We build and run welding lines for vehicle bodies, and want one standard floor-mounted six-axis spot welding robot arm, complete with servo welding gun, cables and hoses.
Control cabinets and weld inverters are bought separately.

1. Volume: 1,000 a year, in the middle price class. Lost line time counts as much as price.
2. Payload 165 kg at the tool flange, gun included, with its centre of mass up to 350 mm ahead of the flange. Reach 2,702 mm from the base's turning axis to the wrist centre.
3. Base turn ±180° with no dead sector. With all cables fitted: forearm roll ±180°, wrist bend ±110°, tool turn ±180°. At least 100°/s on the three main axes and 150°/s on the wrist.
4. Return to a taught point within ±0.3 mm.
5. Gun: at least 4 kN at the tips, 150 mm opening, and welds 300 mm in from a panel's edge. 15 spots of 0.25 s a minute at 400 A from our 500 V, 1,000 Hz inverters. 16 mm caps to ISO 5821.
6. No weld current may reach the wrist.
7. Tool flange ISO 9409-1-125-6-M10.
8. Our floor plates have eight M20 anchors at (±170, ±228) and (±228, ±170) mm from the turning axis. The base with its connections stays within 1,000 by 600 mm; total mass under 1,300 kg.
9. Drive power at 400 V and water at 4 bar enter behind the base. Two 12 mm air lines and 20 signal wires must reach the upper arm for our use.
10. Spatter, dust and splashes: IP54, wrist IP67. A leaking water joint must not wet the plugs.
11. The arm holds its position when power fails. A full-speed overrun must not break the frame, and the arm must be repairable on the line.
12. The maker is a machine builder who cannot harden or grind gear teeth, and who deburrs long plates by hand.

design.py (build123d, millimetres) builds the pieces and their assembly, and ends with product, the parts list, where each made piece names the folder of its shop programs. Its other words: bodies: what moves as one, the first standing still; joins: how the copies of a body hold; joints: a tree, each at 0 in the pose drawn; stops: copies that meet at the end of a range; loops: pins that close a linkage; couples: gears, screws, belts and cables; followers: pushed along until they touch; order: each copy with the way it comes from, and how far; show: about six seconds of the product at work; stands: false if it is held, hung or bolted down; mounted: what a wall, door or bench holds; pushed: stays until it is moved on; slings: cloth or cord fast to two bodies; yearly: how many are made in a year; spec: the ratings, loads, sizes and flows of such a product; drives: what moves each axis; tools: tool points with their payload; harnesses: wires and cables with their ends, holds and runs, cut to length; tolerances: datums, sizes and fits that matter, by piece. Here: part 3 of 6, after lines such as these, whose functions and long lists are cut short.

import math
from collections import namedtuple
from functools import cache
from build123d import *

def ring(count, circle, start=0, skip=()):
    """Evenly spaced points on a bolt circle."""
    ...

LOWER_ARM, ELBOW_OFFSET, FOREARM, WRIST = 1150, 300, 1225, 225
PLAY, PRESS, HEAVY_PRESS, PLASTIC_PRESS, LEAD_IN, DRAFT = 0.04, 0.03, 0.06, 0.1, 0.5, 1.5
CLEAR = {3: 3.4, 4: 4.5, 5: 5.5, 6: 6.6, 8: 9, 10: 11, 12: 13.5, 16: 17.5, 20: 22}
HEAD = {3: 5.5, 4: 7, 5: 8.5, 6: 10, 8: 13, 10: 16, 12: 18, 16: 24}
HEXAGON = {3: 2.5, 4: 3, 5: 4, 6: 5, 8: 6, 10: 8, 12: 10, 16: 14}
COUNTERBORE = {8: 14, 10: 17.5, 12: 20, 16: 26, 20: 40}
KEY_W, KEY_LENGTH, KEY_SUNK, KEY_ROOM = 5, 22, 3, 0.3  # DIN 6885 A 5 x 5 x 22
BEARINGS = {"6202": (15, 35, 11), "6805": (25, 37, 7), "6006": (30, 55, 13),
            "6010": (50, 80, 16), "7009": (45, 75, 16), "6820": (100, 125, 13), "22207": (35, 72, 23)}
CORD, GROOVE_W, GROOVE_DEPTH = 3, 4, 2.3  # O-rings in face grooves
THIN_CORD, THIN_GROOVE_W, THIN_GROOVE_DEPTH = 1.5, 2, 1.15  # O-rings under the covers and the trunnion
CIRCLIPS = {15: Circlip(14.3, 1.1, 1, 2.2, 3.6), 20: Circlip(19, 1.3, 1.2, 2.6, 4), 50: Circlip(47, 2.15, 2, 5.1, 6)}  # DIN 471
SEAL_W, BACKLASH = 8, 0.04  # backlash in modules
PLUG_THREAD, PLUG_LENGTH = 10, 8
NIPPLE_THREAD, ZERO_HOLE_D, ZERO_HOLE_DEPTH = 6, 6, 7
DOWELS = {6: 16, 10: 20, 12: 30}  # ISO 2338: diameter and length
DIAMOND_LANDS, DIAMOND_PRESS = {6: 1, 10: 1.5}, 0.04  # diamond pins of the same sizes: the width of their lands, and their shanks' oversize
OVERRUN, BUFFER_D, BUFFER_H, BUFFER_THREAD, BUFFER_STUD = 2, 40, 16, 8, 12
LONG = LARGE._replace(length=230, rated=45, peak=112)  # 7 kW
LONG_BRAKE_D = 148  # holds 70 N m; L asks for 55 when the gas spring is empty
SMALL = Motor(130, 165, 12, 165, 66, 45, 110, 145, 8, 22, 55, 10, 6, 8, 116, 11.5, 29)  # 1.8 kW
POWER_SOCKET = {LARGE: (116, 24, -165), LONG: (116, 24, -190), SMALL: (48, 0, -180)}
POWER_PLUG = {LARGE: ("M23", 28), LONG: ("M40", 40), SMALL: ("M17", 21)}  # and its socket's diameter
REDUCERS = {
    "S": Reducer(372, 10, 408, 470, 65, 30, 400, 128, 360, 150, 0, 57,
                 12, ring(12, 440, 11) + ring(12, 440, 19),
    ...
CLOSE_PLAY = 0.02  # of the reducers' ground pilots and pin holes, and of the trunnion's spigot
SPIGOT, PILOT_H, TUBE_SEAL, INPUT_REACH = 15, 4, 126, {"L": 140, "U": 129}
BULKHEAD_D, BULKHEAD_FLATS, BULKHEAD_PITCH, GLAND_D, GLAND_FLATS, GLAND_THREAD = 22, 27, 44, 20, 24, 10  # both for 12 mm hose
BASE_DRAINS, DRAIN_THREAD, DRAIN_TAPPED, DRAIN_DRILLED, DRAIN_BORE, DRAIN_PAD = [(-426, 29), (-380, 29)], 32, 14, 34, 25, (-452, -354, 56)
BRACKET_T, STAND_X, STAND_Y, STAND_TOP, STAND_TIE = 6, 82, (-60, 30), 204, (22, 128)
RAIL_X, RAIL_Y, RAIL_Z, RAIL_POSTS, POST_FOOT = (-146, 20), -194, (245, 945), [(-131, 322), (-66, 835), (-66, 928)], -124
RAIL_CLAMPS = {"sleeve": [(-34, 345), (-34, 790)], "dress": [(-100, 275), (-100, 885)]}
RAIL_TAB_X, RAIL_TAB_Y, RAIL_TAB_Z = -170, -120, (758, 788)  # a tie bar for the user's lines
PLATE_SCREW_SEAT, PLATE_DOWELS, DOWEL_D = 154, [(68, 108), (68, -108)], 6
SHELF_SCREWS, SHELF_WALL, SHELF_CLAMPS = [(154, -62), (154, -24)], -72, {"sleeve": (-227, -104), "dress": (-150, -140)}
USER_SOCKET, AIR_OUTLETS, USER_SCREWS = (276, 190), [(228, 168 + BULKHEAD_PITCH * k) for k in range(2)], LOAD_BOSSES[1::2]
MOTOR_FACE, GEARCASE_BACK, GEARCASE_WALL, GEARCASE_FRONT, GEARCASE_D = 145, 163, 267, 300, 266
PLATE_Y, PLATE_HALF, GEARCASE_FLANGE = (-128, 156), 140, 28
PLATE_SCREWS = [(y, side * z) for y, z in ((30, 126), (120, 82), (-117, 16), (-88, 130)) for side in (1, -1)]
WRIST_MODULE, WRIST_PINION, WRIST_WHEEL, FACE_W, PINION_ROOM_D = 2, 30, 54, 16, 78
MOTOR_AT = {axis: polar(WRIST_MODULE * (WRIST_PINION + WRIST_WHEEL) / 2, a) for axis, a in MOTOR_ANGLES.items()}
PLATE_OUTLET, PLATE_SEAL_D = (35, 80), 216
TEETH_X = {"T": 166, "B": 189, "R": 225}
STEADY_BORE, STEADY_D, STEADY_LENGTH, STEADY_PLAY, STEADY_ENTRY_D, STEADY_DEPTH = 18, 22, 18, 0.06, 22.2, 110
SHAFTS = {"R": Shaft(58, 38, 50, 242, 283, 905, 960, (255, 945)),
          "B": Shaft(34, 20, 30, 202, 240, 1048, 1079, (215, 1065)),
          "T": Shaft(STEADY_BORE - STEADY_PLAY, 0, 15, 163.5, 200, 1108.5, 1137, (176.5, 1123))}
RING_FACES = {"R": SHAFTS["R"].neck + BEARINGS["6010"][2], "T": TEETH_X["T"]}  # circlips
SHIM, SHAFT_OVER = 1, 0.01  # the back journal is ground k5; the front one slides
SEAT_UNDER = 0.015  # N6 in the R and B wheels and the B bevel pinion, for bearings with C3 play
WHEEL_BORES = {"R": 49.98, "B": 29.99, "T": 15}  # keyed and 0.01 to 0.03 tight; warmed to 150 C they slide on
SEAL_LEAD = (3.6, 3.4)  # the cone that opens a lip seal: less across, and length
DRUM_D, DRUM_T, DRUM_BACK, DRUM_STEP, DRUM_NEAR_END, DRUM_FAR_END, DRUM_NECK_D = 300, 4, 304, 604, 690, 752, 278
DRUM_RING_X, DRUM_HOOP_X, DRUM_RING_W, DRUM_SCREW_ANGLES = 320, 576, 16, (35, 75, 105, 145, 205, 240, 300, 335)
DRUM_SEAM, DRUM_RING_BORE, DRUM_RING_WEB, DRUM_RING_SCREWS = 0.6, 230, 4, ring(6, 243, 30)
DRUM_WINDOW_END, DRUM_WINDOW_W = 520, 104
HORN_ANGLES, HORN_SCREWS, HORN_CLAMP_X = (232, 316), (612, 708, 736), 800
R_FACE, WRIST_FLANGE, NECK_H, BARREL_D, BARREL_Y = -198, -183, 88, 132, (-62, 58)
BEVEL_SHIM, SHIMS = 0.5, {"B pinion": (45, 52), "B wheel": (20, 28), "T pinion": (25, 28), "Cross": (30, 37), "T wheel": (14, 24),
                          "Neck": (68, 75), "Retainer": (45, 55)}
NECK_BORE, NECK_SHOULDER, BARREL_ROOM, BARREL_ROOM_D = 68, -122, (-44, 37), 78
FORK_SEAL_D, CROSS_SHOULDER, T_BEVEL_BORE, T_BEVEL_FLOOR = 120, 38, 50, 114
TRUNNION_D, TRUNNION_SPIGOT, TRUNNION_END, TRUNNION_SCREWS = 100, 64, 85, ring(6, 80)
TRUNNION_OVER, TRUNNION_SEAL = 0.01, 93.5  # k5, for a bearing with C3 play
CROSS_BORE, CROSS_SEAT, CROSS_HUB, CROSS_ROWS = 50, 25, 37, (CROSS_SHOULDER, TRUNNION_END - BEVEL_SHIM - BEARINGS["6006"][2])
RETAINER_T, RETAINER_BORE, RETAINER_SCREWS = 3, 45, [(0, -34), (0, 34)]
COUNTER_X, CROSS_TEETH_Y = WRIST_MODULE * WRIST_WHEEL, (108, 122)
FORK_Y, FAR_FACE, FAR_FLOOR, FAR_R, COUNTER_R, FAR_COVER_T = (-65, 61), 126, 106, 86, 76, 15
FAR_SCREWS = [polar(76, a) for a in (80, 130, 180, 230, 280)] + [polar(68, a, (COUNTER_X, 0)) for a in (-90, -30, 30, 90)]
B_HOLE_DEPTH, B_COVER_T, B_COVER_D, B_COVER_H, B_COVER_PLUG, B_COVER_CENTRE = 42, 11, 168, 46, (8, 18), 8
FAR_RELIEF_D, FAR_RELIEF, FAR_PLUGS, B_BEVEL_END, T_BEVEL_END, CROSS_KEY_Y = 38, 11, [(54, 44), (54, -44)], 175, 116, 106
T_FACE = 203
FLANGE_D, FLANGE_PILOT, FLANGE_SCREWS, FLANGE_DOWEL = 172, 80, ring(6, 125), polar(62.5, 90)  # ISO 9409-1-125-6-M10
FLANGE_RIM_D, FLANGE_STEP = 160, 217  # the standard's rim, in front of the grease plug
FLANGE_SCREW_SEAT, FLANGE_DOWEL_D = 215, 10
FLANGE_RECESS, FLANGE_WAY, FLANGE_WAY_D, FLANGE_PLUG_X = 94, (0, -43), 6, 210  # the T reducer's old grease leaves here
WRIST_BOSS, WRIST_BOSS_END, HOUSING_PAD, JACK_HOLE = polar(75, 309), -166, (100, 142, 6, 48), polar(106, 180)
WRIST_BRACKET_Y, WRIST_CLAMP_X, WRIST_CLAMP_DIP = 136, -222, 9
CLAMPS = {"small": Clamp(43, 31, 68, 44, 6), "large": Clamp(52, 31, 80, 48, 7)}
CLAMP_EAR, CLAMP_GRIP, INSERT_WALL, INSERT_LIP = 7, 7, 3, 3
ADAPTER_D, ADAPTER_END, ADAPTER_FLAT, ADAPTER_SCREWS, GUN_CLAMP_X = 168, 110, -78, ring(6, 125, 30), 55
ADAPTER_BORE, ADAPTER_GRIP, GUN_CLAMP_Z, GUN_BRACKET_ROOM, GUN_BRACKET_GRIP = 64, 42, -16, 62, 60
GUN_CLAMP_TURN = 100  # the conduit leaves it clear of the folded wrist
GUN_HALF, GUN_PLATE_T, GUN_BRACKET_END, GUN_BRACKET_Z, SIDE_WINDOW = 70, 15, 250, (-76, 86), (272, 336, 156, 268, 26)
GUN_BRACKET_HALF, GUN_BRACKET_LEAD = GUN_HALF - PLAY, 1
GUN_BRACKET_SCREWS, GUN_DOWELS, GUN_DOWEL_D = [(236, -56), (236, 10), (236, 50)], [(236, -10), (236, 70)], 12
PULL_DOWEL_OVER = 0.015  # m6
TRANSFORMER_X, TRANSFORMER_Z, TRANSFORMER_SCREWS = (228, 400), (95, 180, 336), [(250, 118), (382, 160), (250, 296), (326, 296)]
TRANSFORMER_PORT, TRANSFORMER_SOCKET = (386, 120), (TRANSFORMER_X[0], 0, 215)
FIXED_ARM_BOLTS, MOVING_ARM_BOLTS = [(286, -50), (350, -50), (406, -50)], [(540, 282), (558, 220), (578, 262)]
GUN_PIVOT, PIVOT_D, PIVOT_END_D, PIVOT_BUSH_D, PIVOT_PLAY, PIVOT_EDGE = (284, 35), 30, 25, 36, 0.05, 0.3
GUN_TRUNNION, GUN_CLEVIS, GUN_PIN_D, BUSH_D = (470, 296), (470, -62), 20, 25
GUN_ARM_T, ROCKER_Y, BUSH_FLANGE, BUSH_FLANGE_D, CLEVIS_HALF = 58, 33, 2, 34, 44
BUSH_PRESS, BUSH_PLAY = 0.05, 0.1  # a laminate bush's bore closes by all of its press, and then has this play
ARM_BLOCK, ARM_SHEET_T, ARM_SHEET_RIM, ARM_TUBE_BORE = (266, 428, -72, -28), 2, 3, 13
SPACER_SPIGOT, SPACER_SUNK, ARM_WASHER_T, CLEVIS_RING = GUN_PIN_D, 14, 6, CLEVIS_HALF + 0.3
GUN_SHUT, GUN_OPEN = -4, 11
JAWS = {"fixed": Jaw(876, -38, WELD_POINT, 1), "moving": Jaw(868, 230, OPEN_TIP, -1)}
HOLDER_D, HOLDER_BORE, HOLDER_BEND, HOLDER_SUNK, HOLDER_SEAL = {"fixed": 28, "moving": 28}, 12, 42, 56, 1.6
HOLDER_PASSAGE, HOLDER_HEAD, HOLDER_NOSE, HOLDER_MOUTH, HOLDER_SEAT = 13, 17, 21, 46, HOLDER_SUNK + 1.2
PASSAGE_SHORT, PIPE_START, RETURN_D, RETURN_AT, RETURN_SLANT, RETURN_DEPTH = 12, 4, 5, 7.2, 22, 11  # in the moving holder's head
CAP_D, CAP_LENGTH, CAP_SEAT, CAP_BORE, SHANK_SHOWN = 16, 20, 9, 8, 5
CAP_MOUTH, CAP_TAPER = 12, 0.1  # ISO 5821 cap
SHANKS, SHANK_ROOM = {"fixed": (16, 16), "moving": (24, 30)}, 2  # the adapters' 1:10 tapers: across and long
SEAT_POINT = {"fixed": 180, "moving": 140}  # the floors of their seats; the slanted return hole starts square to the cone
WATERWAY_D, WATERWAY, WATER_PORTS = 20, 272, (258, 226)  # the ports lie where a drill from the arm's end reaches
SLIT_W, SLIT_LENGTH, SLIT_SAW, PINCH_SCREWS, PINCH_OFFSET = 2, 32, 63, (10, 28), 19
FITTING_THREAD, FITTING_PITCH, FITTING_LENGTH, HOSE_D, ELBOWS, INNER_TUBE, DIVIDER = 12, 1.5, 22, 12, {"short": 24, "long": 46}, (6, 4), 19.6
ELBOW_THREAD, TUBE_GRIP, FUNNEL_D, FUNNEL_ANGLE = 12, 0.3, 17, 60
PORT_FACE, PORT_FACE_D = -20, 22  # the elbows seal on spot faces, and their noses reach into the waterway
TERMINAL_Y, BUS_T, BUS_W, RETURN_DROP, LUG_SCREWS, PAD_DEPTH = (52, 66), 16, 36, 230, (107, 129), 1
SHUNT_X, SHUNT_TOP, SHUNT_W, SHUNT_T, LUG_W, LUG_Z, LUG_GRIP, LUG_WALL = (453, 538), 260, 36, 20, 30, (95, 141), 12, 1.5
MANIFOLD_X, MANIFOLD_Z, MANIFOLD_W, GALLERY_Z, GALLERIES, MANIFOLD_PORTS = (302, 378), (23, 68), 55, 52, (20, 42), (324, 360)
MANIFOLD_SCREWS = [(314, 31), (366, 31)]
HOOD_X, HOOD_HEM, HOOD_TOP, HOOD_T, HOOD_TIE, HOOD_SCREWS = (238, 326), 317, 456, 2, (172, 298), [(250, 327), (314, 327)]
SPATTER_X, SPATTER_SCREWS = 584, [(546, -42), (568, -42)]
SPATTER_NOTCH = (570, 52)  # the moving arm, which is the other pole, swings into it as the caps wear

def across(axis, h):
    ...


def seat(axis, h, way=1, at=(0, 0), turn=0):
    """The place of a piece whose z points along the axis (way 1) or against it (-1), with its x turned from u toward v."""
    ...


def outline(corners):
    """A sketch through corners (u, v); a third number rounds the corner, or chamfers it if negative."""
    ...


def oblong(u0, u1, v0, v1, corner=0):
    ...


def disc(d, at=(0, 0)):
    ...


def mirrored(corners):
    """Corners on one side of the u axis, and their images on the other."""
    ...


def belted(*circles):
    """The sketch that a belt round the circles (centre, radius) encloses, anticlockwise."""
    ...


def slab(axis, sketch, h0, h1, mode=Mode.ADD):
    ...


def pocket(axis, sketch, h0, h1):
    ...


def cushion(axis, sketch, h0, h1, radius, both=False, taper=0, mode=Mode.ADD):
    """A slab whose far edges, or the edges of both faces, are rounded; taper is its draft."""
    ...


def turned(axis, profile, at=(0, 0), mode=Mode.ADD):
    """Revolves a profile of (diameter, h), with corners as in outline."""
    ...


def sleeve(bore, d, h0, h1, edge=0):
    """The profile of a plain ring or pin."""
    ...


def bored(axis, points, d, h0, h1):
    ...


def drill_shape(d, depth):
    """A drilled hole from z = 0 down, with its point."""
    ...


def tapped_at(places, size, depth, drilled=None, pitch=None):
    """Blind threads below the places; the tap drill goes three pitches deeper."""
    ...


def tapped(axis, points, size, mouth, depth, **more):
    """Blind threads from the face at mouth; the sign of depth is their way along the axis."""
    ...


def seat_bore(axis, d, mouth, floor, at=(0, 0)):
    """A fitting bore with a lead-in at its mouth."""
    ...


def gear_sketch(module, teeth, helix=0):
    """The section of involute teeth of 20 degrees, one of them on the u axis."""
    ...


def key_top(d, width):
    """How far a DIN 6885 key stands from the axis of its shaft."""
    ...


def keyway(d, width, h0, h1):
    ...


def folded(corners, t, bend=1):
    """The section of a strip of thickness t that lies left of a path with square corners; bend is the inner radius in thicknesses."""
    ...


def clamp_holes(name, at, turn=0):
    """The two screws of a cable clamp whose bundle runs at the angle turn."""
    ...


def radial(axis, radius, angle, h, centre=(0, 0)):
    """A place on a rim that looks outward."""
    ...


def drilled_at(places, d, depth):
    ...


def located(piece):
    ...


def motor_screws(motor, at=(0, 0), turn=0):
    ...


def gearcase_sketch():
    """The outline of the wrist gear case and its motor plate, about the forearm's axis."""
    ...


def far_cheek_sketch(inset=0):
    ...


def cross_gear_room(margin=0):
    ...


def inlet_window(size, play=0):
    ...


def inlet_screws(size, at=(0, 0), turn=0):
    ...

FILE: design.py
def make_rail_post():
    with BuildPart() as post:
        turned("Z", sleeve(CLEAR[10], 24, 0, POST_FOOT - RAIL_Y, LEAD_IN))
    return post.part


def make_harness_rail():
    t = BRACKET_T
    with BuildPart() as rail:
        slab("Z", folded([(RAIL_X[1], RAIL_Y - 30), (RAIL_X[1], RAIL_Y), (RAIL_X[0], RAIL_Y)], t), *RAIL_Z)
        pocket("Y", outline([(-150, 352), (-104, 380, 10), (-104, 825, 10), (-150, 853)]), RAIL_Y, RAIL_Y - t)
        slab("Z", folded([(-100, RAIL_Y), (RAIL_TAB_X, RAIL_Y), (RAIL_TAB_X, RAIL_TAB_Y)], t), *RAIL_TAB_Z)
        bored("Y", RAIL_POSTS, CLEAR[10], RAIL_Y, RAIL_Y - t)
        bored("Y", [hole for kind, row in RAIL_CLAMPS.items() for at in row for hole in clamp_holes(kind, at, 90)], 6, RAIL_Y, RAIL_Y - t)
    return rail.part


def clamp_sketch(kind, cap):
    """The extruded section of one half of a cable clamp, about the bundle."""
    c = CLAMPS[kind]
    half = c.pitch / 2 + CLAMP_EAR
    with BuildSketch() as section:
        if cap:
            add([oblong(-half, half, 0, CLAMP_GRIP, 1.5), disc(c.bore + 2 * c.wall) & oblong(-half, half, 0, half)])
        else:
            add(oblong(-half, half, -c.height, 0, 1.5))
        Circle(c.bore / 2, mode=Mode.SUBTRACT)
    return section.face()


def clamp_half(kind, cap):
    c = CLAMPS[kind]
    with BuildPart() as clamp:
        slab("X", clamp_sketch(kind, cap), -c.length / 2, c.length / 2)
        bored("Z", clamp_holes(kind, (0, 0)), CLEAR[6], -c.height, CLAMP_GRIP)
    return clamp.part


def make_small_saddle():
    return clamp_half("small", False)


def make_small_clamp():
    return clamp_half("small", True)


def make_large_saddle():
    return clamp_half("large", False)


def make_large_clamp():
    return clamp_half("large", True)


# ================================================================ Wrist drive in the casing and the forearm
def plate_seal_sketch():
    """The O-ring's way, round the gear room and the three motor seats."""
    with BuildSketch() as inside:
        Circle(PLATE_SEAL_D / 2)
        add([disc(SMALL.spigot + 8, at) for at in MOTOR_AT.values()])
        fillet([v for v in inside.vertices() if abs(math.hypot(v.X, v.Y) - PLATE_SEAL_D / 2) < 0.01], 8)
    return inside.face()


def cord_groove(sketch):
    path = sketch.outer_wire()
    return Face(path.offset_2d(THIN_GROOVE_W / 2)) - Face(path.offset_2d(-THIN_GROOVE_W / 2))


def make_motor_plate():
    with BuildPart() as plate:
        slab("X", gearcase_sketch(), MOTOR_FACE, GEARCASE_BACK)
        for at in MOTOR_AT.values():
            seat_bore("X", SMALL.spigot, MOTOR_FACE, GEARCASE_BACK, at)
        tapped("X", [hole for at in MOTOR_AT.values() for hole in motor_screws(SMALL, at)], SMALL.screw, MOTOR_FACE, 12, drilled=14.5)
        pocket("X", cord_groove(plate_seal_sketch()), GEARCASE_BACK, GEARCASE_BACK - THIN_GROOVE_DEPTH)
        bored("X", [PLATE_OUTLET], PLUG_THREAD, MOTOR_FACE, GEARCASE_BACK)
        bored("X", PLATE_SCREWS, CLEAR[8], MOTOR_FACE, GEARCASE_BACK)
        bored("X", PLATE_SCREWS, COUNTERBORE[8], MOTOR_FACE, PLATE_SCREW_SEAT)
        bored("X", PLATE_DOWELS, DOWEL_D, MOTOR_FACE, GEARCASE_BACK)
        tapped("Z", SHELF_SCREWS, 8, -PLATE_HALF, 13, drilled=15.5)
        tapped("Y", clamp_holes("dress", (PLATE_SCREW_SEAT, 0)), 6, PLATE_Y[1], -9)
    return plate.part


def keyed_wheel(profile, teeth_from, width, bore, key_span):
    with BuildPart() as wheel:
        slab("Z", gear_sketch(WRIST_MODULE, WRIST_WHEEL) - disc(bore + 8), teeth_from, teeth_from + width)
        turned("Z", profile)
        keyway(bore, KEY_W, *key_span)
    return wheel.part


def make_r_wheel():
    x, bore, seat_d, floor = TEETH_X["R"], WHEEL_BORES["R"], BEARINGS["6006"][1] - SEAT_UNDER, SHAFTS["B"].shoulder - TEETH_X["R"]
    end = GEARCASE_WALL - x
    return keyed_wheel([(seat_d, 0, -LEAD_IN), (70, 0), (70, end - 2, -LEAD_IN), (58, end - 2), (58, end), (bore, end, -LEAD_IN), (bore, floor), (seat_d, floor)],
                       0, FACE_W, bore, (floor, end))


def make_b_wheel():
    x, bore, seat_d = TEETH_X["B"], WHEEL_BORES["B"], BEARINGS["6202"][1] - SEAT_UNDER
    floor, end = SHAFTS["T"].shoulder - x, SHAFTS["B"].shoulder - BEARINGS["6006"][2] - x
    return keyed_wheel([(seat_d, 0, -LEAD_IN), (46, 0), (46, end - 1), (37.5, end - 1), (37.5, end), (bore, end, -LEAD_IN), (bore, floor), (seat_d, floor)],
                       0, FACE_W, bore, (floor, end))


def make_t_wheel():
    bore, end = WHEEL_BORES["T"], SHAFTS["T"].shoulder - BEARINGS["6202"][2] - SHIM - TEETH_X["T"]
    return keyed_wheel([(bore, 0), (30, 0), (30, end, -LEAD_IN), (bore, end, -LEAD_IN)], 0, FACE_W, bore, (0, end))


def make_cross_wheel():
    """Carries T across the B axis, in the far cheek."""
    bore, hub, width = CROSS_SEAT, TRUNNION_END - BEVEL_SHIM - CROSS_TEETH_Y[0], CROSS_TEETH_Y[1] - CROSS_TEETH_Y[0]
    return keyed_wheel([(bore, hub, -LEAD_IN), (CROSS_HUB, hub), (CROSS_HUB, width), (bore, width)], 0, width, bore, (hub, width))


def key_sketch(at):
    return Pos(at, 0) * oblong(-KEY_LENGTH / 2, KEY_LENGTH / 2, -KEY_W / 2, KEY_W / 2, KEY_W / 2)


def drive_shaft(axis):
    s = SHAFTS[axis]
    step = [(s.d - SEAL_LEAD[0], s.shoulder), (s.d, s.shoulder + SEAL_LEAD[1])] if axis == "R" else [(s.d, s.shoulder, -LEAD_IN)]
    with BuildPart() as shaft:
        turned("X", [(s.bore, s.back), (s.journal + SHAFT_OVER, s.back, -LEAD_IN), (s.journal + SHAFT_OVER, s.shoulder), *step,
                     (s.d, s.neck), (s.journal - PLAY / 2, s.neck), (s.journal - PLAY / 2, s.front, -1), (s.bore, s.front)])
        pocket("Y", [key_sketch(x) for x in s.keys], s.journal / 2 - KEY_SUNK, s.d)
    return shaft.part


def ring_groove(axis, d, face, way):
    """The groove of a circlip that bears on the face at that height."""
    turned(axis, sleeve(CIRCLIPS[d].groove_d, d + 2, face, face + way * CIRCLIPS[d].groove_w), mode=Mode.SUBTRACT)


def make_r_shaft():
    with BuildPart() as shaft:
        add(drive_shaft("R"))
        ring_groove("X", SHAFTS["R"].journal, RING_FACES["R"], 1)
    return shaft.part


def steady_seats():
    """The shoulders that the steady bushes stop on; z points out of the B shaft."""
    return [seat("X", SHAFTS["B"].back + STEADY_DEPTH, -1), seat("X", SHAFTS["B"].front - STEADY_DEPTH)]


def make_b_shaft():
    with BuildPart() as room:
        turned("Z", [(0, 0), (STEADY_D, 0), (STEADY_D, STEADY_LENGTH), (STEADY_ENTRY_D, STEADY_LENGTH + 1), (STEADY_ENTRY_D, STEADY_DEPTH), (0, STEADY_DEPTH)])
    with BuildPart() as shaft:
        add(drive_shaft("B"))
        add([place * room.part for place in steady_seats()], mode=Mode.SUBTRACT)
    return shaft.part


def make_t_shaft():
    with BuildPart() as shaft:
        add(drive_shaft("T"))
        ring_groove("X", SHAFTS["T"].journal, RING_FACES["T"], -1)
    return shaft.part


def make_elbow_bracket():
    """A shelf under the wrist motors, for the clamps of both bundles."""
    t, z = BRACKET_T, -PLATE_HALF - BRACKET_T
    with BuildPart() as bracket:
        slab("Z", outline([(163, -124, 4), (163, -12, 4), (100, -12, 10), (80, -22, 10), (-50, -22, 20), (-84, -78, 20), (-196, -78, 20),
                           (-196, -166, 10), (-114, -166, 12), (-114, -268, 10),
                           (SHELF_WALL - 3 * t, -268), (SHELF_WALL - 3 * t, -176, 3), (-60, -176, 20), (-20, -124, 30)]), z, z + t)
        slab("Y", folded([(SHELF_WALL - 4 * t, z), (SHELF_WALL, z), (SHELF_WALL, -82)], t), -268, -186)
        bored("Z", SHELF_SCREWS, CLEAR[8], z, z + t)
        bored("Z", clamp_holes("dress", SHELF_CLAMPS["dress"], 90), 6, z, z + t)
        bored("X", clamp_holes("sleeve", SHELF_CLAMPS["sleeve"], 90), 6, SHELF_WALL, SHELF_WALL - t)
    return bracket.part

def make_user_bracket():
    """Carries the outlets of the user's air, signal and fieldbus lines."""
    with BuildPart() as bracket:
        slab("Z", outline([(222, 22, 5), (293, 22, 5), (302, 140, 20), (302, 238, 6), (208, 238, 6), (208, 150, 20)]), 0, BRACKET_T)
        pocket("Z", Pos(*USER_SOCKET) * Rot(0, 0, 90) * inlet_window("Short"), 0, BRACKET_T)
        bored("Z", inlet_screws("Short", USER_SOCKET, 90), 4, 0, BRACKET_T)
        bored("Z", AIR_OUTLETS, BULKHEAD_D + 1, 0, BRACKET_T)
        bored("Z", USER_SCREWS, CLEAR[8], 0, BRACKET_T)
    return bracket.part


# ================================================================ Cable drum
def drum_screw(x, angle, radius=DRUM_D / 2):
    """A place on the drum that looks outward; the angle counts from the top toward the near side."""
    return Rot(angle, 0, 0) * Pos(x, 0, radius)


def drum_profile(near, wall=0):
    d, neck = DRUM_D - 2 * wall, DRUM_NECK_D - 2 * wall
    if not near:
        return sleeve(0, d, DRUM_BACK - wall, DRUM_FAR_END + wall)
    shift = wall / 5
    return [(0, DRUM_BACK - wall), (d, DRUM_BACK - wall), (d, DRUM_STEP - shift, 40 - wall), (neck, DRUM_STEP + 28 - shift, 30 + wall),
            (neck, DRUM_NEAR_END + wall), (0, DRUM_NEAR_END + wall)]


def drum_window():
    return oblong(DRUM_BACK - 30, DRUM_WINDOW_END, -DRUM_WINDOW_W / 2, DRUM_WINDOW_W / 2, 20)


def shell_screws(near):
    return ([drum_screw(x + DRUM_RING_W / 2, a) for x in (DRUM_RING_X, DRUM_HOOP_X) for a in DRUM_SCREW_ANGLES if (a < 180) == near]
            + [drum_screw(x, a) for x in HORN_SCREWS for a in HORN_ANGLES if not near])


def drum_shell(near):
    side = -1 if near else 1
    with BuildPart() as shell:
        turned("X", drum_profile(near))
        turned("X", drum_profile(near, DRUM_T), mode=Mode.SUBTRACT)
        pocket("Y", oblong(0, 1000, -DRUM_D, DRUM_D), side * DRUM_SEAM / 2, -side * DRUM_D)
        add([place * Pos(0, 0, 1) * drill_shape(CLEAR[6], 2 * DRUM_T) for place in shell_screws(near)], mode=Mode.SUBTRACT)
        if not near:
            pocket("Y", drum_window(), 0, DRUM_D)
    return shell.part


def make_near_drum_shell():
    return drum_shell(True)


def make_far_drum_shell():
    return drum_shell(False)


def make_drum_ring():
    """Is screwed to the forearm's flange and carries both shells."""
    d = DRUM_D - 2 * DRUM_T
    with BuildPart() as carrier:
        turned("X", [(DRUM_RING_BORE, 0), (d, 0), (d, DRUM_RING_W, -LEAD_IN), (d - 20, DRUM_RING_W, -LEAD_IN), (d - 20, DRUM_RING_WEB, 2), (DRUM_RING_BORE, DRUM_RING_WEB)])
        bored("X", DRUM_RING_SCREWS, CLEAR[6], 0, DRUM_RING_WEB)
        add([drum_screw(DRUM_RING_W / 2, a) * Solid.make_cylinder(3, 16, Plane((0, 0, -15))) for a in DRUM_SCREW_ANGLES], mode=Mode.SUBTRACT)
    return carrier.part


def make_drum_hoop():
    """Keeps the front of the shells round."""
    d = DRUM_D - 2 * DRUM_T
    with BuildPart() as hoop:
        turned("X", [(d - 12, 0, -2), (d, 0), (d, DRUM_RING_W), (d - 12, DRUM_RING_W, -2)])
        add([drum_screw(DRUM_RING_W / 2, a) * Solid.make_cylinder(3, 16, Plane((0, 0, -15))) for a in DRUM_SCREW_ANGLES], mode=Mode.SUBTRACT)
    return hoop.part


def make_horn_plate():
    """Carries a clamp for the user's lines at the mouth of the drum."""
    with BuildPart() as plate:
        slab("Z", outline(mirrored([(HORN_SCREWS[0] - 12, -14, 4), (HORN_CLAMP_X - 44, -14, 10), (HORN_CLAMP_X - 24, -50, 6), (HORN_CLAMP_X + 24, -50, 6)])), 0, BRACKET_T)
        bored("Z", [(x, 0) for x in HORN_SCREWS] + clamp_holes("horn", (HORN_CLAMP_X, 0)), 6, 0, BRACKET_T)
    return plate.part


# ================================================================ Wrist
def make_neck_spacer():
    d, width = BEARINGS["7009"][1:]
    with BuildPart() as spacer:
        turned("Z", sleeve(NECK_BORE, d - 0.1, 0, NECK_SHOULDER - 2 * width - BEVEL_SHIM - R_FACE - PILOT_H, LEAD_IN))
    return spacer.part


def make_cross_spacer():
    """Spreads a cross bevel's two bearings: the front one bears 2 kN at rated torque and 3.5 kN at the peak."""
    bore, _, width = BEARINGS["6006"]
    with BuildPart() as spacer:
        turned("Z", sleeve(bore + 0.1, CROSS_HUB, 0, CROSS_ROWS[1] - CROSS_ROWS[0] - width, LEAD_IN))
    return spacer.part


def trunnion_blank():
    face, d, nose = BARREL_Y[1], TRUNNION_D + TRUNNION_OVER, CROSS_SHOULDER - 3
    with BuildPart() as blank:
        turned("Y", [(CROSS_BORE, nose), (TRUNNION_SPIGOT - CLOSE_PLAY, nose, -LEAD_IN), (TRUNNION_SPIGOT - CLOSE_PLAY, face), (d, face, -LEAD_IN),
                     (d, TRUNNION_END, -LEAD_IN), (BEARINGS["6006"][1], TRUNNION_END, -LEAD_IN), (BEARINGS["6006"][1], CROSS_SHOULDER), (CROSS_BORE, CROSS_SHOULDER)])
    return blank.part


def make_trunnion():
    """Carries the far cheek outside and the cross shaft inside."""
    face = BARREL_Y[1]
    with BuildPart() as trunnion:
        add(trunnion_blank())
        turned("Y", sleeve(TRUNNION_SEAL - THIN_GROOVE_W, TRUNNION_SEAL + THIN_GROOVE_W, face, face + THIN_GROOVE_DEPTH), mode=Mode.SUBTRACT)
        bored("Y", TRUNNION_SCREWS, CLEAR[8], face, TRUNNION_END)
        tapped("Y", RETAINER_SCREWS, 5, TRUNNION_END, -10)
    return trunnion.part


def make_bearing_retainer():
    with BuildPart() as retainer:
        slab("Y", belted((RETAINER_SCREWS[0], 7), ((0, 0), 28), (RETAINER_SCREWS[1], 7), ((0, 0), 28)), 0, RETAINER_T)
        bored("Y", [(0, 0)], RETAINER_BORE, 0, RETAINER_T)
        bored("Y", RETAINER_SCREWS, CLEAR[5], 0, RETAINER_T)
    return retainer.part


def make_round_cover():
    b = REDUCERS["B"]
    with BuildPart() as cover:
        turned("Z", [(0, B_COVER_H - 10), (b.back_d, B_COVER_H - 10, 4), (b.back_d, 0, -LEAD_IN), (b.flange_d, 0), (b.flange_d, B_COVER_T, 2),
                     (B_COVER_D + 4, B_COVER_T, 4), (B_COVER_D, B_COVER_H, 10), (0, B_COVER_H)])
        drilled_at([seat("Z", B_COVER_H)], B_COVER_CENTRE, 2)
        bored("Z", b.case_holes, CLEAR[8], 0, B_COVER_T)
        bored("Z", [JACK_HOLE], 8, 0, B_COVER_T)  # a screw here lifts the cover off
        bored("Z", [B_COVER_PLUG], PLUG_THREAD, B_COVER_H - 10, B_COVER_H)
    return cover.part


def cover_seal_sketch():
    return cross_gear_room(2.35)


def make_gear_cover():
    with BuildPart() as cover:
        slab("Y", far_cheek_sketch(), 0, FAR_COVER_T)
        bored("Y", [(0, 0), (COUNTER_X, 0)], FAR_RELIEF_D, 0, FAR_RELIEF)
        pocket("Y", cord_groove(cover_seal_sketch()), 0, THIN_GROOVE_DEPTH)
        bored("Y", FAR_SCREWS, CLEAR[6], 0, FAR_COVER_T)
        bored("Y", FAR_PLUGS, PLUG_THREAD, 0, FAR_COVER_T)
    return cover.part


def flange_plug():
    return radial("X", FLANGE_D / 2, 270, FLANGE_PLUG_X)


def make_tool_flange():
    t = REDUCERS["T"]
    with BuildPart() as flange:
        turned("X", [(0, T_FACE + 2), (FLANGE_RECESS, T_FACE + 2), (FLANGE_RECESS, T_FACE),
                     (t.out_d, T_FACE), (t.out_d, T_FACE - 4, -LEAD_IN), (FLANGE_D, T_FACE - 4), (FLANGE_D, FLANGE_STEP, -1),
                     (FLANGE_RIM_D, FLANGE_STEP), (FLANGE_RIM_D, WRIST, -1),
                     (FLANGE_PILOT, WRIST, -LEAD_IN), (FLANGE_PILOT, WRIST - 8), (0, WRIST - 8)])
        bored("X", t.out_holes, CLEAR[8], T_FACE, WRIST)
        bored("X", t.out_holes, COUNTERBORE[8], FLANGE_SCREW_SEAT, WRIST)
        bored("X", FLANGE_SCREWS, 10, T_FACE, WRIST)
        bored("X", [FLANGE_DOWEL], FLANGE_DOWEL_D, T_FACE, WRIST)
        drilled_at([seat("X", T_FACE + 2, -1, FLANGE_WAY)], FLANGE_WAY_D, FLANGE_PLUG_X - T_FACE - 2)
        tapped_at([flange_plug()], PLUG_THREAD, 10, drilled=43.5)
        located("Tool flange")
    return flange.part


def make_wrist_bracket():
    """Takes the welding conduit round with the R axis."""
    t = BRACKET_T
    with BuildPart() as bracket:
        slab("Z", folded([(WRIST_FLANGE + t, 62), (WRIST_FLANGE + t, WRIST_BRACKET_Y), (WRIST_CLAMP_X - 26, WRIST_BRACKET_Y)], t), -50, 50)
        bored("X", REDUCERS["R"].out_holes[:3], CLEAR[8], WRIST_FLANGE, WRIST_FLANGE + t)
        bored("Y", clamp_holes("wrist dress", (WRIST_CLAMP_X, 0), -WRIST_CLAMP_DIP), 6, WRIST_BRACKET_Y, WRIST_BRACKET_Y - t)
    return bracket.part


# ================================================================ Gun
def make_gun_adapter():
    with BuildPart() as adapter:
        turned("X", [(ADAPTER_BORE, -6), (FLANGE_PILOT - PLAY, -6, -LEAD_IN), (FLANGE_PILOT - PLAY, 0), (ADAPTER_D, 0, -2), (ADAPTER_D, ADAPTER_END, -2),
                     (FLANGE_PILOT - PLAY, ADAPTER_END), (FLANGE_PILOT - PLAY, ADAPTER_END + 6, -LEAD_IN), (ADAPTER_BORE, ADAPTER_END + 6)])
        pocket("Y", oblong(-10, ADAPTER_END + 10, -60, 60), ADAPTER_FLAT, -ADAPTER_D)
        bored("X", FLANGE_SCREWS, CLEAR[10], 0, ADAPTER_END)
        bored("X", FLANGE_SCREWS, COUNTERBORE[10], ADAPTER_GRIP, ADAPTER_END)
        tapped("X", ADAPTER_SCREWS, 10, ADAPTER_END, -22)
        add(seat("X", 0, -1, FLANGE_DOWEL) * drill_shape(FLANGE_DOWEL_D, 12), mode=Mode.SUBTRACT)
        tapped("Y", clamp_holes("gun dress", (GUN_CLAMP_X, GUN_CLAMP_Z), GUN_CLAMP_TURN), 6, ADAPTER_FLAT, 10, drilled=12)
    return adapter.part


def gun_bracket_sketch():
    return oblong(-GUN_BRACKET_HALF, GUN_BRACKET_HALF, *GUN_BRACKET_Z, 6)


def make_gun_bracket():
    with BuildPart() as bracket:
        slab("X", gun_bracket_sketch(), ADAPTER_END, GUN_BRACKET_END)
        chamfer(bracket.faces().sort_by(Axis.X)[-1].edges(), GUN_BRACKET_LEAD)
        seat_bore("X", FLANGE_PILOT, ADAPTER_END, ADAPTER_END + GUN_BRACKET_ROOM)
        bored("X", [(0, 0)], FLANGE_PILOT, GUN_BRACKET_END, GUN_BRACKET_END - GUN_BRACKET_ROOM)
        bored("X", ADAPTER_SCREWS, CLEAR[10], ADAPTER_END, GUN_BRACKET_END)
        bored("X", ADAPTER_SCREWS, COUNTERBORE[10], ADAPTER_END + GUN_BRACKET_GRIP, GUN_BRACKET_END)
        for side in (1, -1):
            tapped("Y", GUN_BRACKET_SCREWS, 10, side * GUN_BRACKET_HALF, -side * 18)
            drilled_at([seat("Y", side * GUN_BRACKET_HALF, side, point) for point in GUN_DOWELS], GUN_DOWEL_D, DOWELS[GUN_DOWEL_D] / 2 + 2)
    return bracket.part


def side_plate_sketch():
    """The shunt leans back into the notch in its front edge when the gun opens."""
    return outline([(220, -74, 8), (430, -74, 8), (430, 150, 20), (400, 190, 20), (358, 190, 20), (358, 276, 20), (400, 276, 20), (430, 292, 8),
                    (430, 312, 8), (345, 312, 12), (330, 338, 8), (220, 338, 14)])


def make_side_plate():
    t = GUN_PLATE_T
    with BuildPart() as plate:
        slab("Y", side_plate_sketch(), 0, t)
        pocket("Y", oblong(*SIDE_WINDOW), 0, t)
        bored("Y", GUN_BRACKET_SCREWS + TRANSFORMER_SCREWS, CLEAR[10], 0, t)
        bored("Y", GUN_DOWELS, GUN_DOWEL_D, 0, t)
        bored("Y", FIXED_ARM_BOLTS, SPACER_SPIGOT, 0, t)
        bored("Y", [TRANSFORMER_PORT], 24, 0, t)
        for mouth in (0, t):
            seat_bore("Y", PIVOT_END_D, mouth, t - mouth, GUN_PIVOT)
        bored("Y", MANIFOLD_SCREWS + HOOD_SCREWS, 6, 0, t)
    return plate.part


def gun_arm_sketch(which):
    end, level = JAWS[which][:2]
    if which == "fixed":
        return outline([(266, -72, 6), (340, -72, 12), (362, -144, 20), (520, -140, 50), (586, -96, 60), (790, -86, 20), (822, level - 28, 20),
                        (end, level - 28, 3), (end, level + 20, 3), (600, level + 17, 100), (500, -28, 100), (266, -28, 6)])
    return outline([(520, 92, 6), (556, 92, 6), (556, 200, 22), (end, level - 20, 3), (end, level + 28, 3), (800, level + 28, 20), (765, 278, 20), (600, 290, 100), (520, 304, 8)])


def pinch_screws(which):
    end, level, _, way = JAWS[which]
    return [(end - back, level - way * PINCH_OFFSET) for back in PINCH_SCREWS]


def slit_path(which):
    """The middle of the saw that slits an arm's end into the holder's seat."""
    end, level, _, way = JAWS[which]
    return [(x, level - way * (WATERWAY_D + SLIT_SAW) / 2) for x in (end + SLIT_SAW, end - SLIT_LENGTH)]


def water_ports(which):
    return [(JAWS[which].end - back, JAWS[which].level) for back in WATER_PORTS]


def gun_arm(which):
    """A bar with a hard anodised waterway along it; its contact pad and its slit clamp for the electrode holder are silvered."""
    (end, level, _, side), half = JAWS[which], GUN_ARM_T / 2
    with BuildPart() as arm:
        slab("Y", gun_arm_sketch(which), -half, half)
        add(seat("X", end, 1, (0, level)) * drill_shape(HOLDER_D[which], HOLDER_SEAT), mode=Mode.SUBTRACT)
        add(seat("X", end, 1, (0, level)) * drill_shape(WATERWAY_D, WATERWAY), mode=Mode.SUBTRACT)
        pocket("Y", belted(*((point, SLIT_SAW / 2) for point in slit_path(which))), -SLIT_W / 2, SLIT_W / 2)
        bored("Y", pinch_screws(which), CLEAR[6], -half, 0)
        bored("Y", pinch_screws(which), 6, 0, half)
        bored("Y", water_ports(which), PORT_FACE_D, -half, PORT_FACE)
        bored("Y", water_ports(which), FITTING_THREAD, PORT_FACE, 0)
        bored("Y", contact_screws(which), CLEAR[8] if which == "fixed" else 8, -half, half)
        pocket("Y", contact_pad(which), side * half, side * (half - PAD_DEPTH))
        if which == "fixed":
            bored("Y", [GUN_CLEVIS, *FIXED_ARM_BOLTS], BUSH_D, -half, half)
            tapped("Y", SPATTER_SCREWS, 6, -half, 12)
        else:
            bored("Y", MOVING_ARM_BOLTS, SPACER_SPIGOT, -half, half)
    return arm.part


def contact_screws(which):
    """Where the welding current enters an arm."""
    if which == "fixed":
        return [(SHUNT_X[0], z - RETURN_DROP) for z in LUG_SCREWS]
    return [(SHUNT_X[1], z) for z in LUG_SCREWS]


def contact_pad(which):
    (x, low), (_, high) = contact_screws(which)
    return oblong(x - 24, x + 24, low - 16, high + 16, 7)


def make_fixed_gun_arm():
    return gun_arm("fixed")


def make_moving_gun_arm():
    return gun_arm("moving")


def rocker_sketch():
    return outline([(255, 5, 28), (446, 10, 60), (518, 44, 30), (518, 192, 12), (560, 192, 12), (598, 236, 14), (598, 298, 10), (510, 326, 40),
                    (432, 326, 24), (432, 66, 36), (255, 65, 28)])


def make_rocker_plate():
    with BuildPart() as plate:
        slab("Y", rocker_sketch(), 0, GUN_PLATE_T)
        bored("Y", [GUN_PIVOT], PIVOT_BUSH_D, 0, GUN_PLATE_T)
        bored("Y", [GUN_TRUNNION], BUSH_D, 0, GUN_PLATE_T)
        bored("Y", MOVING_ARM_BOLTS, SPACER_SPIGOT, 0, GUN_PLATE_T)
    return plate.part


def flanged_bush(shaft, d, flange_d, flange):
    """As turned, before it is pressed in."""
    bore, outside = shaft + BUSH_PLAY + BUSH_PRESS, d + BUSH_PRESS
    with BuildPart() as bush:
        turned("Z", [(bore, -flange, -LEAD_IN), (flange_d, -flange), (flange_d, 0), (outside, 0), (outside, GUN_PLATE_T, -LEAD_IN), (bore, GUN_PLATE_T)])
    return bush.part


def make_insulating_bush():
    """Parts both arms from the actuator, whose trunnions and clevis pin turn in it."""
    return flanged_bush(GUN_PIN_D, BUSH_D, BUSH_FLANGE_D, BUSH_FLANGE)


def make_pivot_bush():
    """Insulates a rocker plate from the pivot, and its collar from the side plate."""
    return flanged_bush(PIVOT_D - PIVOT_PLAY, PIVOT_BUSH_D, 44, GUN_HALF - ROCKER_Y - GUN_PLATE_T - 0.1)


def make_gun_pivot():
    """Bends with 80 MPa between the bushes and 30 at its shoulders; the side plates are pressed on and screwed against these."""
    end, d = GUN_HALF + GUN_PLATE_T - 0.5, PIVOT_END_D + PRESS
    with BuildPart() as pivot:
        turned("Z", mirrored([(0, -end), (d, -end, -1), (d, -GUN_HALF, LEAD_IN), (PIVOT_D - PIVOT_PLAY, -GUN_HALF, -PIVOT_EDGE)]))
        for side in (1, -1):
            tapped("Z", [(0, 0)], 8, side * end, -side * 18)
    return pivot.part


def make_short_spacer():
    """Its spigots dowel the moving arm to a rocker plate, and carry up to 11 kN each."""
    d, length = SPACER_SPIGOT - PLAY, ROCKER_Y - GUN_ARM_T / 2
    low, high = -SPACER_SUNK, length + SPACER_SUNK
    with BuildPart() as spacer:
        turned("Z", [(CLEAR[12], low), (d, low, -LEAD_IN), (d, 0), (30, 0, -LEAD_IN), (30, length, -LEAD_IN), (d, length), (d, high, -LEAD_IN), (CLEAR[12], high)])
    return spacer.part


def arm_block_sketch(margin=0):
    back, front, low, high = ARM_BLOCK
    return oblong(back - margin, front + margin, low - margin, high + margin, 6 + margin)


def make_arm_block():
    """Fills the room between the fixed arm and a side plate, so that the weld's force crosses it in shear."""
    width = GUN_HALF - ARM_SHEET_T - GUN_ARM_T / 2
    with BuildPart() as block:
        slab("Y", arm_block_sketch(), 0, width)
        bored("Y", FIXED_ARM_BOLTS, SPACER_SPIGOT, 0, width)
    return block.part


def make_insulating_sheet():
    """Keeps the weld current from the frame and the wrist. Three bolts of 55 kN press it with 29 MPa, and a weld adds 7."""
    with BuildPart() as sheet:
        slab("Y", arm_block_sketch(ARM_SHEET_RIM), 0, ARM_SHEET_T)
        bored("Y", FIXED_ARM_BOLTS, BUSH_D + 0.5, 0, ARM_SHEET_T)
    return sheet.part


def make_insulating_sleeve():
    """Lines a bolt hole of the fixed arm; it ends inside the sheets, and takes none of the bolt's force."""
    half = GUN_ARM_T / 2 + ARM_SHEET_T - 0.3
    with BuildPart() as liner:
        turned("Z", sleeve(SPACER_SPIGOT + BUSH_PRESS, BUSH_D + BUSH_PRESS, -half, half, LEAD_IN))
    return liner.part


def make_dowel_tube():
    """Lines the fixed arm up with its blocks and both side plates."""
    half = GUN_HALF + GUN_PLATE_T - 0.5
    with BuildPart() as tube:
        turned("Z", sleeve(ARM_TUBE_BORE, SPACER_SPIGOT - PLAY, -half, half, 1))
    return tube.part


def holder_corner(which):
    """Where the electrode's axis crosses the holder's; the moving one leans, and is in line with the fixed one when the gun is shut."""
    (end, level, tip, _), lean = JAWS[which], -GUN_SHUT * (which == "moving")
    return Pos(tip[0] - abs(tip[1] - level) * math.tan(math.radians(lean)) - end + HOLDER_SUNK) * Rot(0, lean, 0)


def holder_legs(which):
    """From the holder's back end to the corner, and from there to its mouth and to the cap."""
    (end, level, tip, _), along = JAWS[which], holder_corner(which).position.X
    cap = math.dist(tip, (end - HOLDER_SUNK + along, level)) - CAP_LENGTH
    return along, cap - SHANK_SHOWN if which == "fixed" else HOLDER_MOUTH, cap


def taper_seat(which):
    """The diameter and the height of an adapter's seat, just outside its mouth and at its floor."""
    (d, sunk), mouth = SHANKS[which], holder_legs(which)[1]
    return [(d + CAP_TAPER * h, mouth + h) for h in (2, -sunk - SHANK_ROOM)]


def floor_drop(which, d):
    """How far the floor of an adapter's seat lies below its rim, at that diameter."""
    return (taper_seat(which)[1][0] - d) / 2 * math.tan(math.radians(90 - SEAT_POINT[which] / 2))


def taper_socket(which):
    top, floor = taper_seat(which)
    with BuildPart() as cone:
        turned("Z", [(0, top[1]), top, floor, (0, floor[1] - floor_drop(which, 0))])
    add(holder_corner(which) * cone.part, mode=Mode.SUBTRACT)


def bent_tube(d, bore, back, along, up, radius):
    """A tube that runs along x from -back, and turns up at x = along."""
    with BuildPart() as tube:
        with BuildLine() as path:
            FilletPolyline((-back, 0, 0), (along, 0, 0), (along, 0, up), radius=radius)
        sweep(across("X", -back) * (disc(d) - disc(bore)), path.wire())
    return tube.part


def make_fixed_holder():
    along, up, _ = holder_legs("fixed")
    with BuildPart() as holder:
        add(bent_tube(HOLDER_D["fixed"], HOLDER_BORE, 0, along, up, HOLDER_BEND))
        taper_socket("fixed")
    return holder.part


def holder_head():
    back, front = (holder_legs("moving")[0] + x for x in (-HOLDER_HEAD, HOLDER_NOSE))
    return [(back, -HOLDER_HEAD), (front, -HOLDER_HEAD, 8), (front, HOLDER_MOUTH, 3), (back, HOLDER_MOUTH, 3)]


def head_drillings():
    """Place, diameter and depth: the seats of the two straight pipes, which meet, and the way back from the adapter."""
    corner, floor = holder_corner("moving"), taper_seat("moving")[1][1]
    return [(seat("X", corner.position.X - PASSAGE_SHORT, -1), INNER_TUBE[0], PASSAGE_SHORT + 3),
            (corner * Pos(0, 0, floor), INNER_TUBE[0] - TUBE_GRIP, floor),
            (corner * Pos(-RETURN_AT, 0, floor) * Rot(0, RETURN_SLANT, 0) * Pos(0, 0, 2), RETURN_D, RETURN_DEPTH + 2)]


def make_moving_holder():
    """An elbow holder: the water turns the corner in its drillings."""
    along, d = holder_legs("moving")[0], HOLDER_D["moving"]
    with BuildPart() as holder:
        turned("X", [(0, 0), (d, 0, -1), (d, along - HOLDER_HEAD, 2), (d + 5, along - HOLDER_HEAD), (d + 5, along), (0, along)])
        slab("Y", outline(holder_head()), -HOLDER_HEAD, HOLDER_HEAD)
        drilled_at([seat("X", 0, -1)], HOLDER_PASSAGE, along - PASSAGE_SHORT)
        taper_socket("moving")
        for place, size, depth in head_drillings():
            drilled_at([place], size, depth)
    return holder.part


def cap_adapter(which):
    """The weld's force tightens both of its tapers, which seal the water; the cap stays 1 short of the shoulder."""
    (shank, sunk), (_, mouth, cap) = SHANKS[which], holder_legs(which)
    d, shown = shank + PRESS, cap - mouth
    body = [(d, shown - 1)] if which == "fixed" else [(d, shown / 3), (CAP_D, shown - 1)]
    taper = lambda h: (CAP_MOUTH + PRESS - CAP_TAPER * h, shown + h)
    with BuildPart() as adapter:
        turned("Z", [(CAP_BORE, -sunk), (d - CAP_TAPER * sunk, -sunk, -LEAD_IN), (d, 0), *body, taper(-1), taper(CAP_SEAT - 2), (CAP_BORE, shown + CAP_SEAT - 2)])
    return adapter.part


def make_short_cap_adapter():
    return cap_adapter("fixed")


def make_long_cap_adapter():
    return cap_adapter("moving")


def divider_blank():
    return plain_ring(INNER_TUBE[0] - TUBE_GRIP, WATERWAY_D + PLASTIC_PRESS, -DIVIDER / 2, DIVIDER / 2, LEAD_IN)


def make_water_divider():
    """Is caught between the noses of an arm's two elbows, and holds the inner tube that feeds the cap."""
    with BuildPart() as divider:
        add(divider_blank())
        turned("Z", [(0, DIVIDER / 2), (FUNNEL_D, DIVIDER / 2), (0, (DIVIDER - FUNNEL_D / math.tan(math.radians(FUNNEL_ANGLE / 2))) / 2)], mode=Mode.SUBTRACT)
    return divider.part


def make_bus_bar():
    """Leads from the far terminal down to the fixed arm."""
    x, span = SHUNT_X[0], (TERMINAL_Y[1], TERMINAL_Y[1] + BUS_T)
    with BuildPart() as bar:
        slab("Y", oblong(x - BUS_W / 2, x + BUS_W / 2, LUG_Z[0] - RETURN_DROP, LUG_Z[1]), *span)
        bored("Y", terminal_screws(), CLEAR[8], *span)
        bored("Y", contact_screws("fixed"), 8, *span)
    return bar.part


def terminal_screws():
    return [(SHUNT_X[0], z) for z in LUG_SCREWS]


def make_shunt_block():
    """Stands on an arm's contact pad."""
    with BuildPart() as block:
        slab("Y", oblong(-LUG_W / 2, LUG_W / 2, *LUG_Z), PAD_DEPTH - GUN_ARM_T / 2, -TERMINAL_Y[1])
        bored("Y", [(0, z) for z in LUG_SCREWS], CLEAR[8], 0, -GUN_HALF)
    return block.part


def make_water_manifold():
    """Two galleries, for the supply and the return."""
    with BuildPart() as block:
        slab("Y", oblong(*MANIFOLD_X, *MANIFOLD_Z), 0, -MANIFOLD_W)
        tapped("X", [(-y, GALLERY_Z) for y in GALLERIES], FITTING_THREAD, MANIFOLD_X[0], 10, drilled=66, pitch=FITTING_PITCH)
        tapped("Z", [(x, -y) for x in MANIFOLD_PORTS for y in GALLERIES], FITTING_THREAD, MANIFOLD_Z[1], -9, drilled=14, pitch=FITTING_PITCH)
        bored("Y", MANIFOLD_SCREWS, CLEAR[6], 0, -MANIFOLD_W)
    return block.part


def make_cable_hood():
    """Shields the actuator's leads from spatter."""
    t, half = HOOD_T, GUN_HALF + GUN_PLATE_T
    with BuildPart() as hood:
        slab("X", folded([(-half, HOOD_HEM), (-half, HOOD_TOP), (half, HOOD_TOP), (half, HOOD_HEM)], t), *HOOD_X)
        bored("Y", HOOD_SCREWS, CLEAR[6], -half - t, half + t)
        x, z = HOOD_TIE  # a tab behind the sleeve takes its steel tie
        tab = outline([(HOOD_X[0], HOOD_HEM), (HOOD_X[0], HOOD_HEM + 26), (x + 20, z + 10, 10), (x - 20, z + 10, 5), (x - 20, z - 10, 5), (x + 20, z - 10, 10)])
        slab("Y", tab, -half - t, -half)
        bored("Y", [(x + side * 12, z) for side in (1, -1)], CLEAR[6], -half - t, -half)
    return hood.part


def make_spatter_guard():
    t, half = HOOD_T, GUN_ARM_T / 2
    with BuildPart() as guard:
        slab("Z", folded([(SPATTER_X, 40), (SPATTER_X, -half), (534, -half)], t), -52, 112)
        pocket("X", oblong(-half - t, 50, -60, -16), SPATTER_X - 2 * t, SPATTER_X + t)
        pocket("Y", outline([(530, SPATTER_NOTCH[1]), SPATTER_NOTCH, (SPATTER_X - 8, 112), (530, 112)]), -half, -half - t)
        bored("Y", SPATTER_SCREWS, CLEAR[6], -half, -half - t)
    return guard.part


# ================================================================ Bought parts
@cache
def cap_screw(size, length):
    edge = min(0.12 * size, 0.6)
    with BuildPart() as screw:
        turned("Z", [(0, -length), (size, -length, -edge), (size, 0), (HEAD[size], 0), (HEAD[size], size, -size / 10), (0, size)])
        pocket("Z", outline(ring(6, HEXAGON[size] / math.cos(math.pi / 6))), 0.45 * size, size)
    return screw.part


def make_button_screw():
    with BuildPart() as screw:
        turned("Z", [(0, -10), (6, -10, -0.6), (6, 0), (13.6, 0), (13.6, 1.2), (10, 1.2), (7.8, 2.5), (4.8, 3.3), (0, 3.3)])
        pocket("Z", outline(ring(6, 4.6)), 1.3, 3.3)
    return screw.part


def dowel(d):
    return plain_ring(0, d, 0, DOWELS[d], d / 10)


def diamond_pin(d):
    """Its round half is pressed in. The other bears on two lands along y, so it clocks a joint and leaves the centring to the pilot."""
    length, shank, land, tip = DOWELS[d], d + DIAMOND_PRESS, DIAMOND_LANDS[d] / 2, (d - PLAY) / 2
    waist = land + tip * math.tan(math.radians(30))
    with BuildPart() as pin:
        turned("Z", [(0, 0), (shank, 0, -d / 10), (shank, length / 2), (2 * tip, length / 2), (2 * tip, length, -d / 10), (0, length)])
        flank = outline(mirrored([(land, -tip), (land, -d), (d, -d)]) + [(waist, 0)])
        pocket("Z", [flank, Rot(0, 0, 180) * flank], length / 2, length)
    return pin.part


def make_pull_dowel():
    """ISO 8735, ground m6: a screw in its outer end draws it."""
    with BuildPart() as pin:
        turned("Z", sleeve(0, GUN_DOWEL_D + PULL_DOWEL_OVER, 0, DOWELS[GUN_DOWEL_D], GUN_DOWEL_D / 10))
        tapped("Z", [(0, 0)], 6, 0, 12)
    return pin.part


def nut(size, flats, height):
    with BuildPart() as part:
        slab("Z", outline(ring(6, flats / math.cos(math.pi / 6))) - disc(size), 0, height)
    return part.part


@cache
def plain_ring(bore, d, h0, h1, edge=0):
    with BuildPart() as part:
        turned("Z", sleeve(bore, d, h0, h1, edge))
    return part.part


def bearing_ring(number, outer):
    bore, d, width = BEARINGS[number]
    gap = 0.1 * outer
    race, ridge, land = bore + 0.32 * (d - bore) + gap, bore + 0.2 * (d - bore) + gap, width / 4 + gap / 2
    rim = [(d, width, -0.3), (d, 0, -0.3)] if outer else [(bore, width), (bore, 0)]
    with BuildPart() as part:
        turned("Z", [(race, 0), (race, land), (ridge, land), (ridge, width - land), (race, width - land), (race, width), *rim])
    return part.part


@cache
def o_ring(bore, cord):
    return Solid.make_torus((bore + cord) / 2, cord / 2)


def laid_o_ring(plane, sketch):
    """An O-ring as it lies in a groove along a sketch's outline."""
    path = (plane * sketch).outer_wire()
    with BuildPart() as seal:
        sweep(Plane(path @ 0, z_dir=path % 0) * disc(THIN_CORD), path)
    return seal.part


def make_motor_plate_seal():
    return laid_o_ring(across("X", GEARCASE_BACK - THIN_GROOVE_DEPTH + THIN_CORD / 2), plate_seal_sketch())


def make_gear_cover_seal():
    return laid_o_ring(across("Y", THIN_GROOVE_DEPTH - THIN_CORD / 2), cover_seal_sketch())


def face_groove(mean, face, way):
    turned("Z", sleeve(mean - GROOVE_W, mean + GROOVE_W, face, face + way * GROOVE_DEPTH), mode=Mode.SUBTRACT)

def lip_seal(shaft, d):
    with BuildPart() as seal:
        turned("Z", [(shaft + 3, 0), (d, 0, -LEAD_IN), (d, SEAL_W), (d - 4, SEAL_W), (d - 4, 2), (shaft + 6, 2), (shaft + 5, 7), (shaft, 7), (shaft, 5)])
    return seal.part


def make_key():
    with BuildPart() as key:
        slab("Y", key_sketch(0), 0, KEY_W)
    return key.part


def make_grease_plug():
    with BuildPart() as plug:
        turned("Z", sleeve(0, PLUG_THREAD, -PLUG_LENGTH, 0))
        slab("Z", outline(ring(6, 16)), 0, 6)
    return plug.part


def make_flush_plug():
    with BuildPart() as plug:
        turned("Z", sleeve(0, PLUG_THREAD, -PLUG_LENGTH, 0, LEAD_IN))
        pocket("Z", outline(ring(6, 5.8)), 0, -4)
    return plug.part


def make_drain_plug():
    with BuildPart() as plug:
        turned("Z", sleeve(0, DRAIN_THREAD, -GLAND_THREAD, 0))
        slab("Z", outline(ring(6, 41, 30)), 0, 6)
        bored("Z", [(0, 0)], DRAIN_BORE, -GLAND_THREAD, 6)
    return plug.part


def make_grease_nipple():
    with BuildPart() as nipple:
        turned("Z", [(0, -5), (NIPPLE_THREAD, -5), (NIPPLE_THREAD, 3), (4.5, 5), (4.5, 6), (6.5, 7.5), (4, 10), (0, 10)])
        slab("Z", outline(ring(6, 8)), 0, 3)
    return nipple.part


def make_large_buffer():
    with BuildPart() as pad:
        turned("Z", [(0, -BUFFER_STUD), (BUFFER_THREAD, -BUFFER_STUD, -LEAD_IN), (BUFFER_THREAD, 0), (BUFFER_D, 0), (BUFFER_D, BUFFER_H, 3), (0, BUFFER_H)])
    return pad.part


def bevel_shim(name):
    bore, d = SHIMS[name]
    with BuildPart() as shim:
        turned("Z", sleeve(bore + 0.1, d - 0.1, 0, BEVEL_SHIM))
        if name.endswith("wheel"):
            keyway(bore, KEY_W, 0, BEVEL_SHIM)
    return shim.part


def clamp_insert(kind):
    """Grips the bundle, and keeps it off the clamp's edges."""
    c = CLAMPS[kind]
    half, end = c.length / 2, c.length / 2 + INSERT_LIP
    with BuildPart() as insert:
        turned("X", mirrored([(c.bore, -half), (c.bore + 4, -half), (c.bore + 4, -end), (c.bore - 2 * INSERT_WALL, -end, INSERT_LIP)]))
    return insert.part


def motor_stator(m):
    """Flange, wound stator, end shield and power socket; the shaft points along z from the flange face."""
    half, room = m.square / 2, 0.55 * m.square
    body, notch = half - 3, m.circle / 2 / math.sqrt(2) - HEAD[m.screw] / 2 - 2
    section = [(sx * a, sy * b, 4) for sx, sy in ((1, 1), (-1, 1), (-1, -1), (1, -1))
               for a, b in ((body, notch - 6), (notch + 6, notch - 2), (notch - 2, notch + 6), (notch - 6, body))[::sx * sy]]
    (x, y, z), socket = POWER_SOCKET[m], POWER_PLUG[m][1]
    with BuildPart() as stator:
        slab("Z", oblong(-half, half, -half, half) & disc(m.corner), 0, -m.flange)
        cushion("Z", outline(section), -m.flange, -m.length, 3)
        for joint in (0.2, 0.68):  # seams of the end shields
            pocket("Z", disc(2 * m.square) - oblong(2 - body, body - 2, 2 - body, body - 2), -joint * m.length, -joint * m.length - 3)
        turned("Z", [(0, 0), (m.spigot - PLAY, 0), (m.spigot - PLAY, 5, -LEAD_IN), (0, 5)])
        turned("Z", [(0, 5), (m.shaft + 8.1, 5), (m.shaft + 8.1, -24), (room, -24), (room, 6 - m.length), (20.1, 6 - m.length), (20.1, -m.length), (0, -m.length)], mode=Mode.SUBTRACT)
        if m is LONG:  # room for its larger brake
            turned("Z", sleeve(room - 2, LONG_BRAKE_D, 6 - m.length, 48 - m.length), mode=Mode.SUBTRACT)
        bored("Z", motor_screws(m), CLEAR[m.screw], 0, -m.flange)
        face_groove(m.seal, 0, -1)
        if m is SMALL:
            slab("Z", disc(socket, (x, y)), 2 - m.length, z)
        else:
            box = socket / 2 + 6
            cushion("X", oblong(-20, 16, z - box, z + box, 8), body - 1, x + box, 5)
            slab("Y", disc(socket, (x, z)), 0, y)
    return stator.part


def motor_rotor(m):
    drum, back = 0.55 * m.square - 2, 48.1 - m.length
    with BuildPart() as rotor:
        turned("Z", [(0, m.reach), (m.shaft, m.reach, -1), (m.shaft, m.collar), (m.shaft + 8, m.collar), (m.shaft + 8, -24.1), (drum, -24.1), (drum, back),
                     (20, back), (20, -m.length - 20), (0, -m.length - 20)])
        slab("X", oblong(-m.key / 2, m.key / 2, m.collar + 5, m.reach - 4, m.key / 2), m.shaft / 2 - 3, key_top(m.shaft, m.key))
        tapped("Z", [(0, 0)], m.end_screw, m.reach, -2.5 * m.end_screw)
    return rotor.part


def motor_brake(m):
    return plain_ring(21, LONG_BRAKE_D if m is LONG else 0.55 * m.square, 6 - m.length, 48 - m.length)
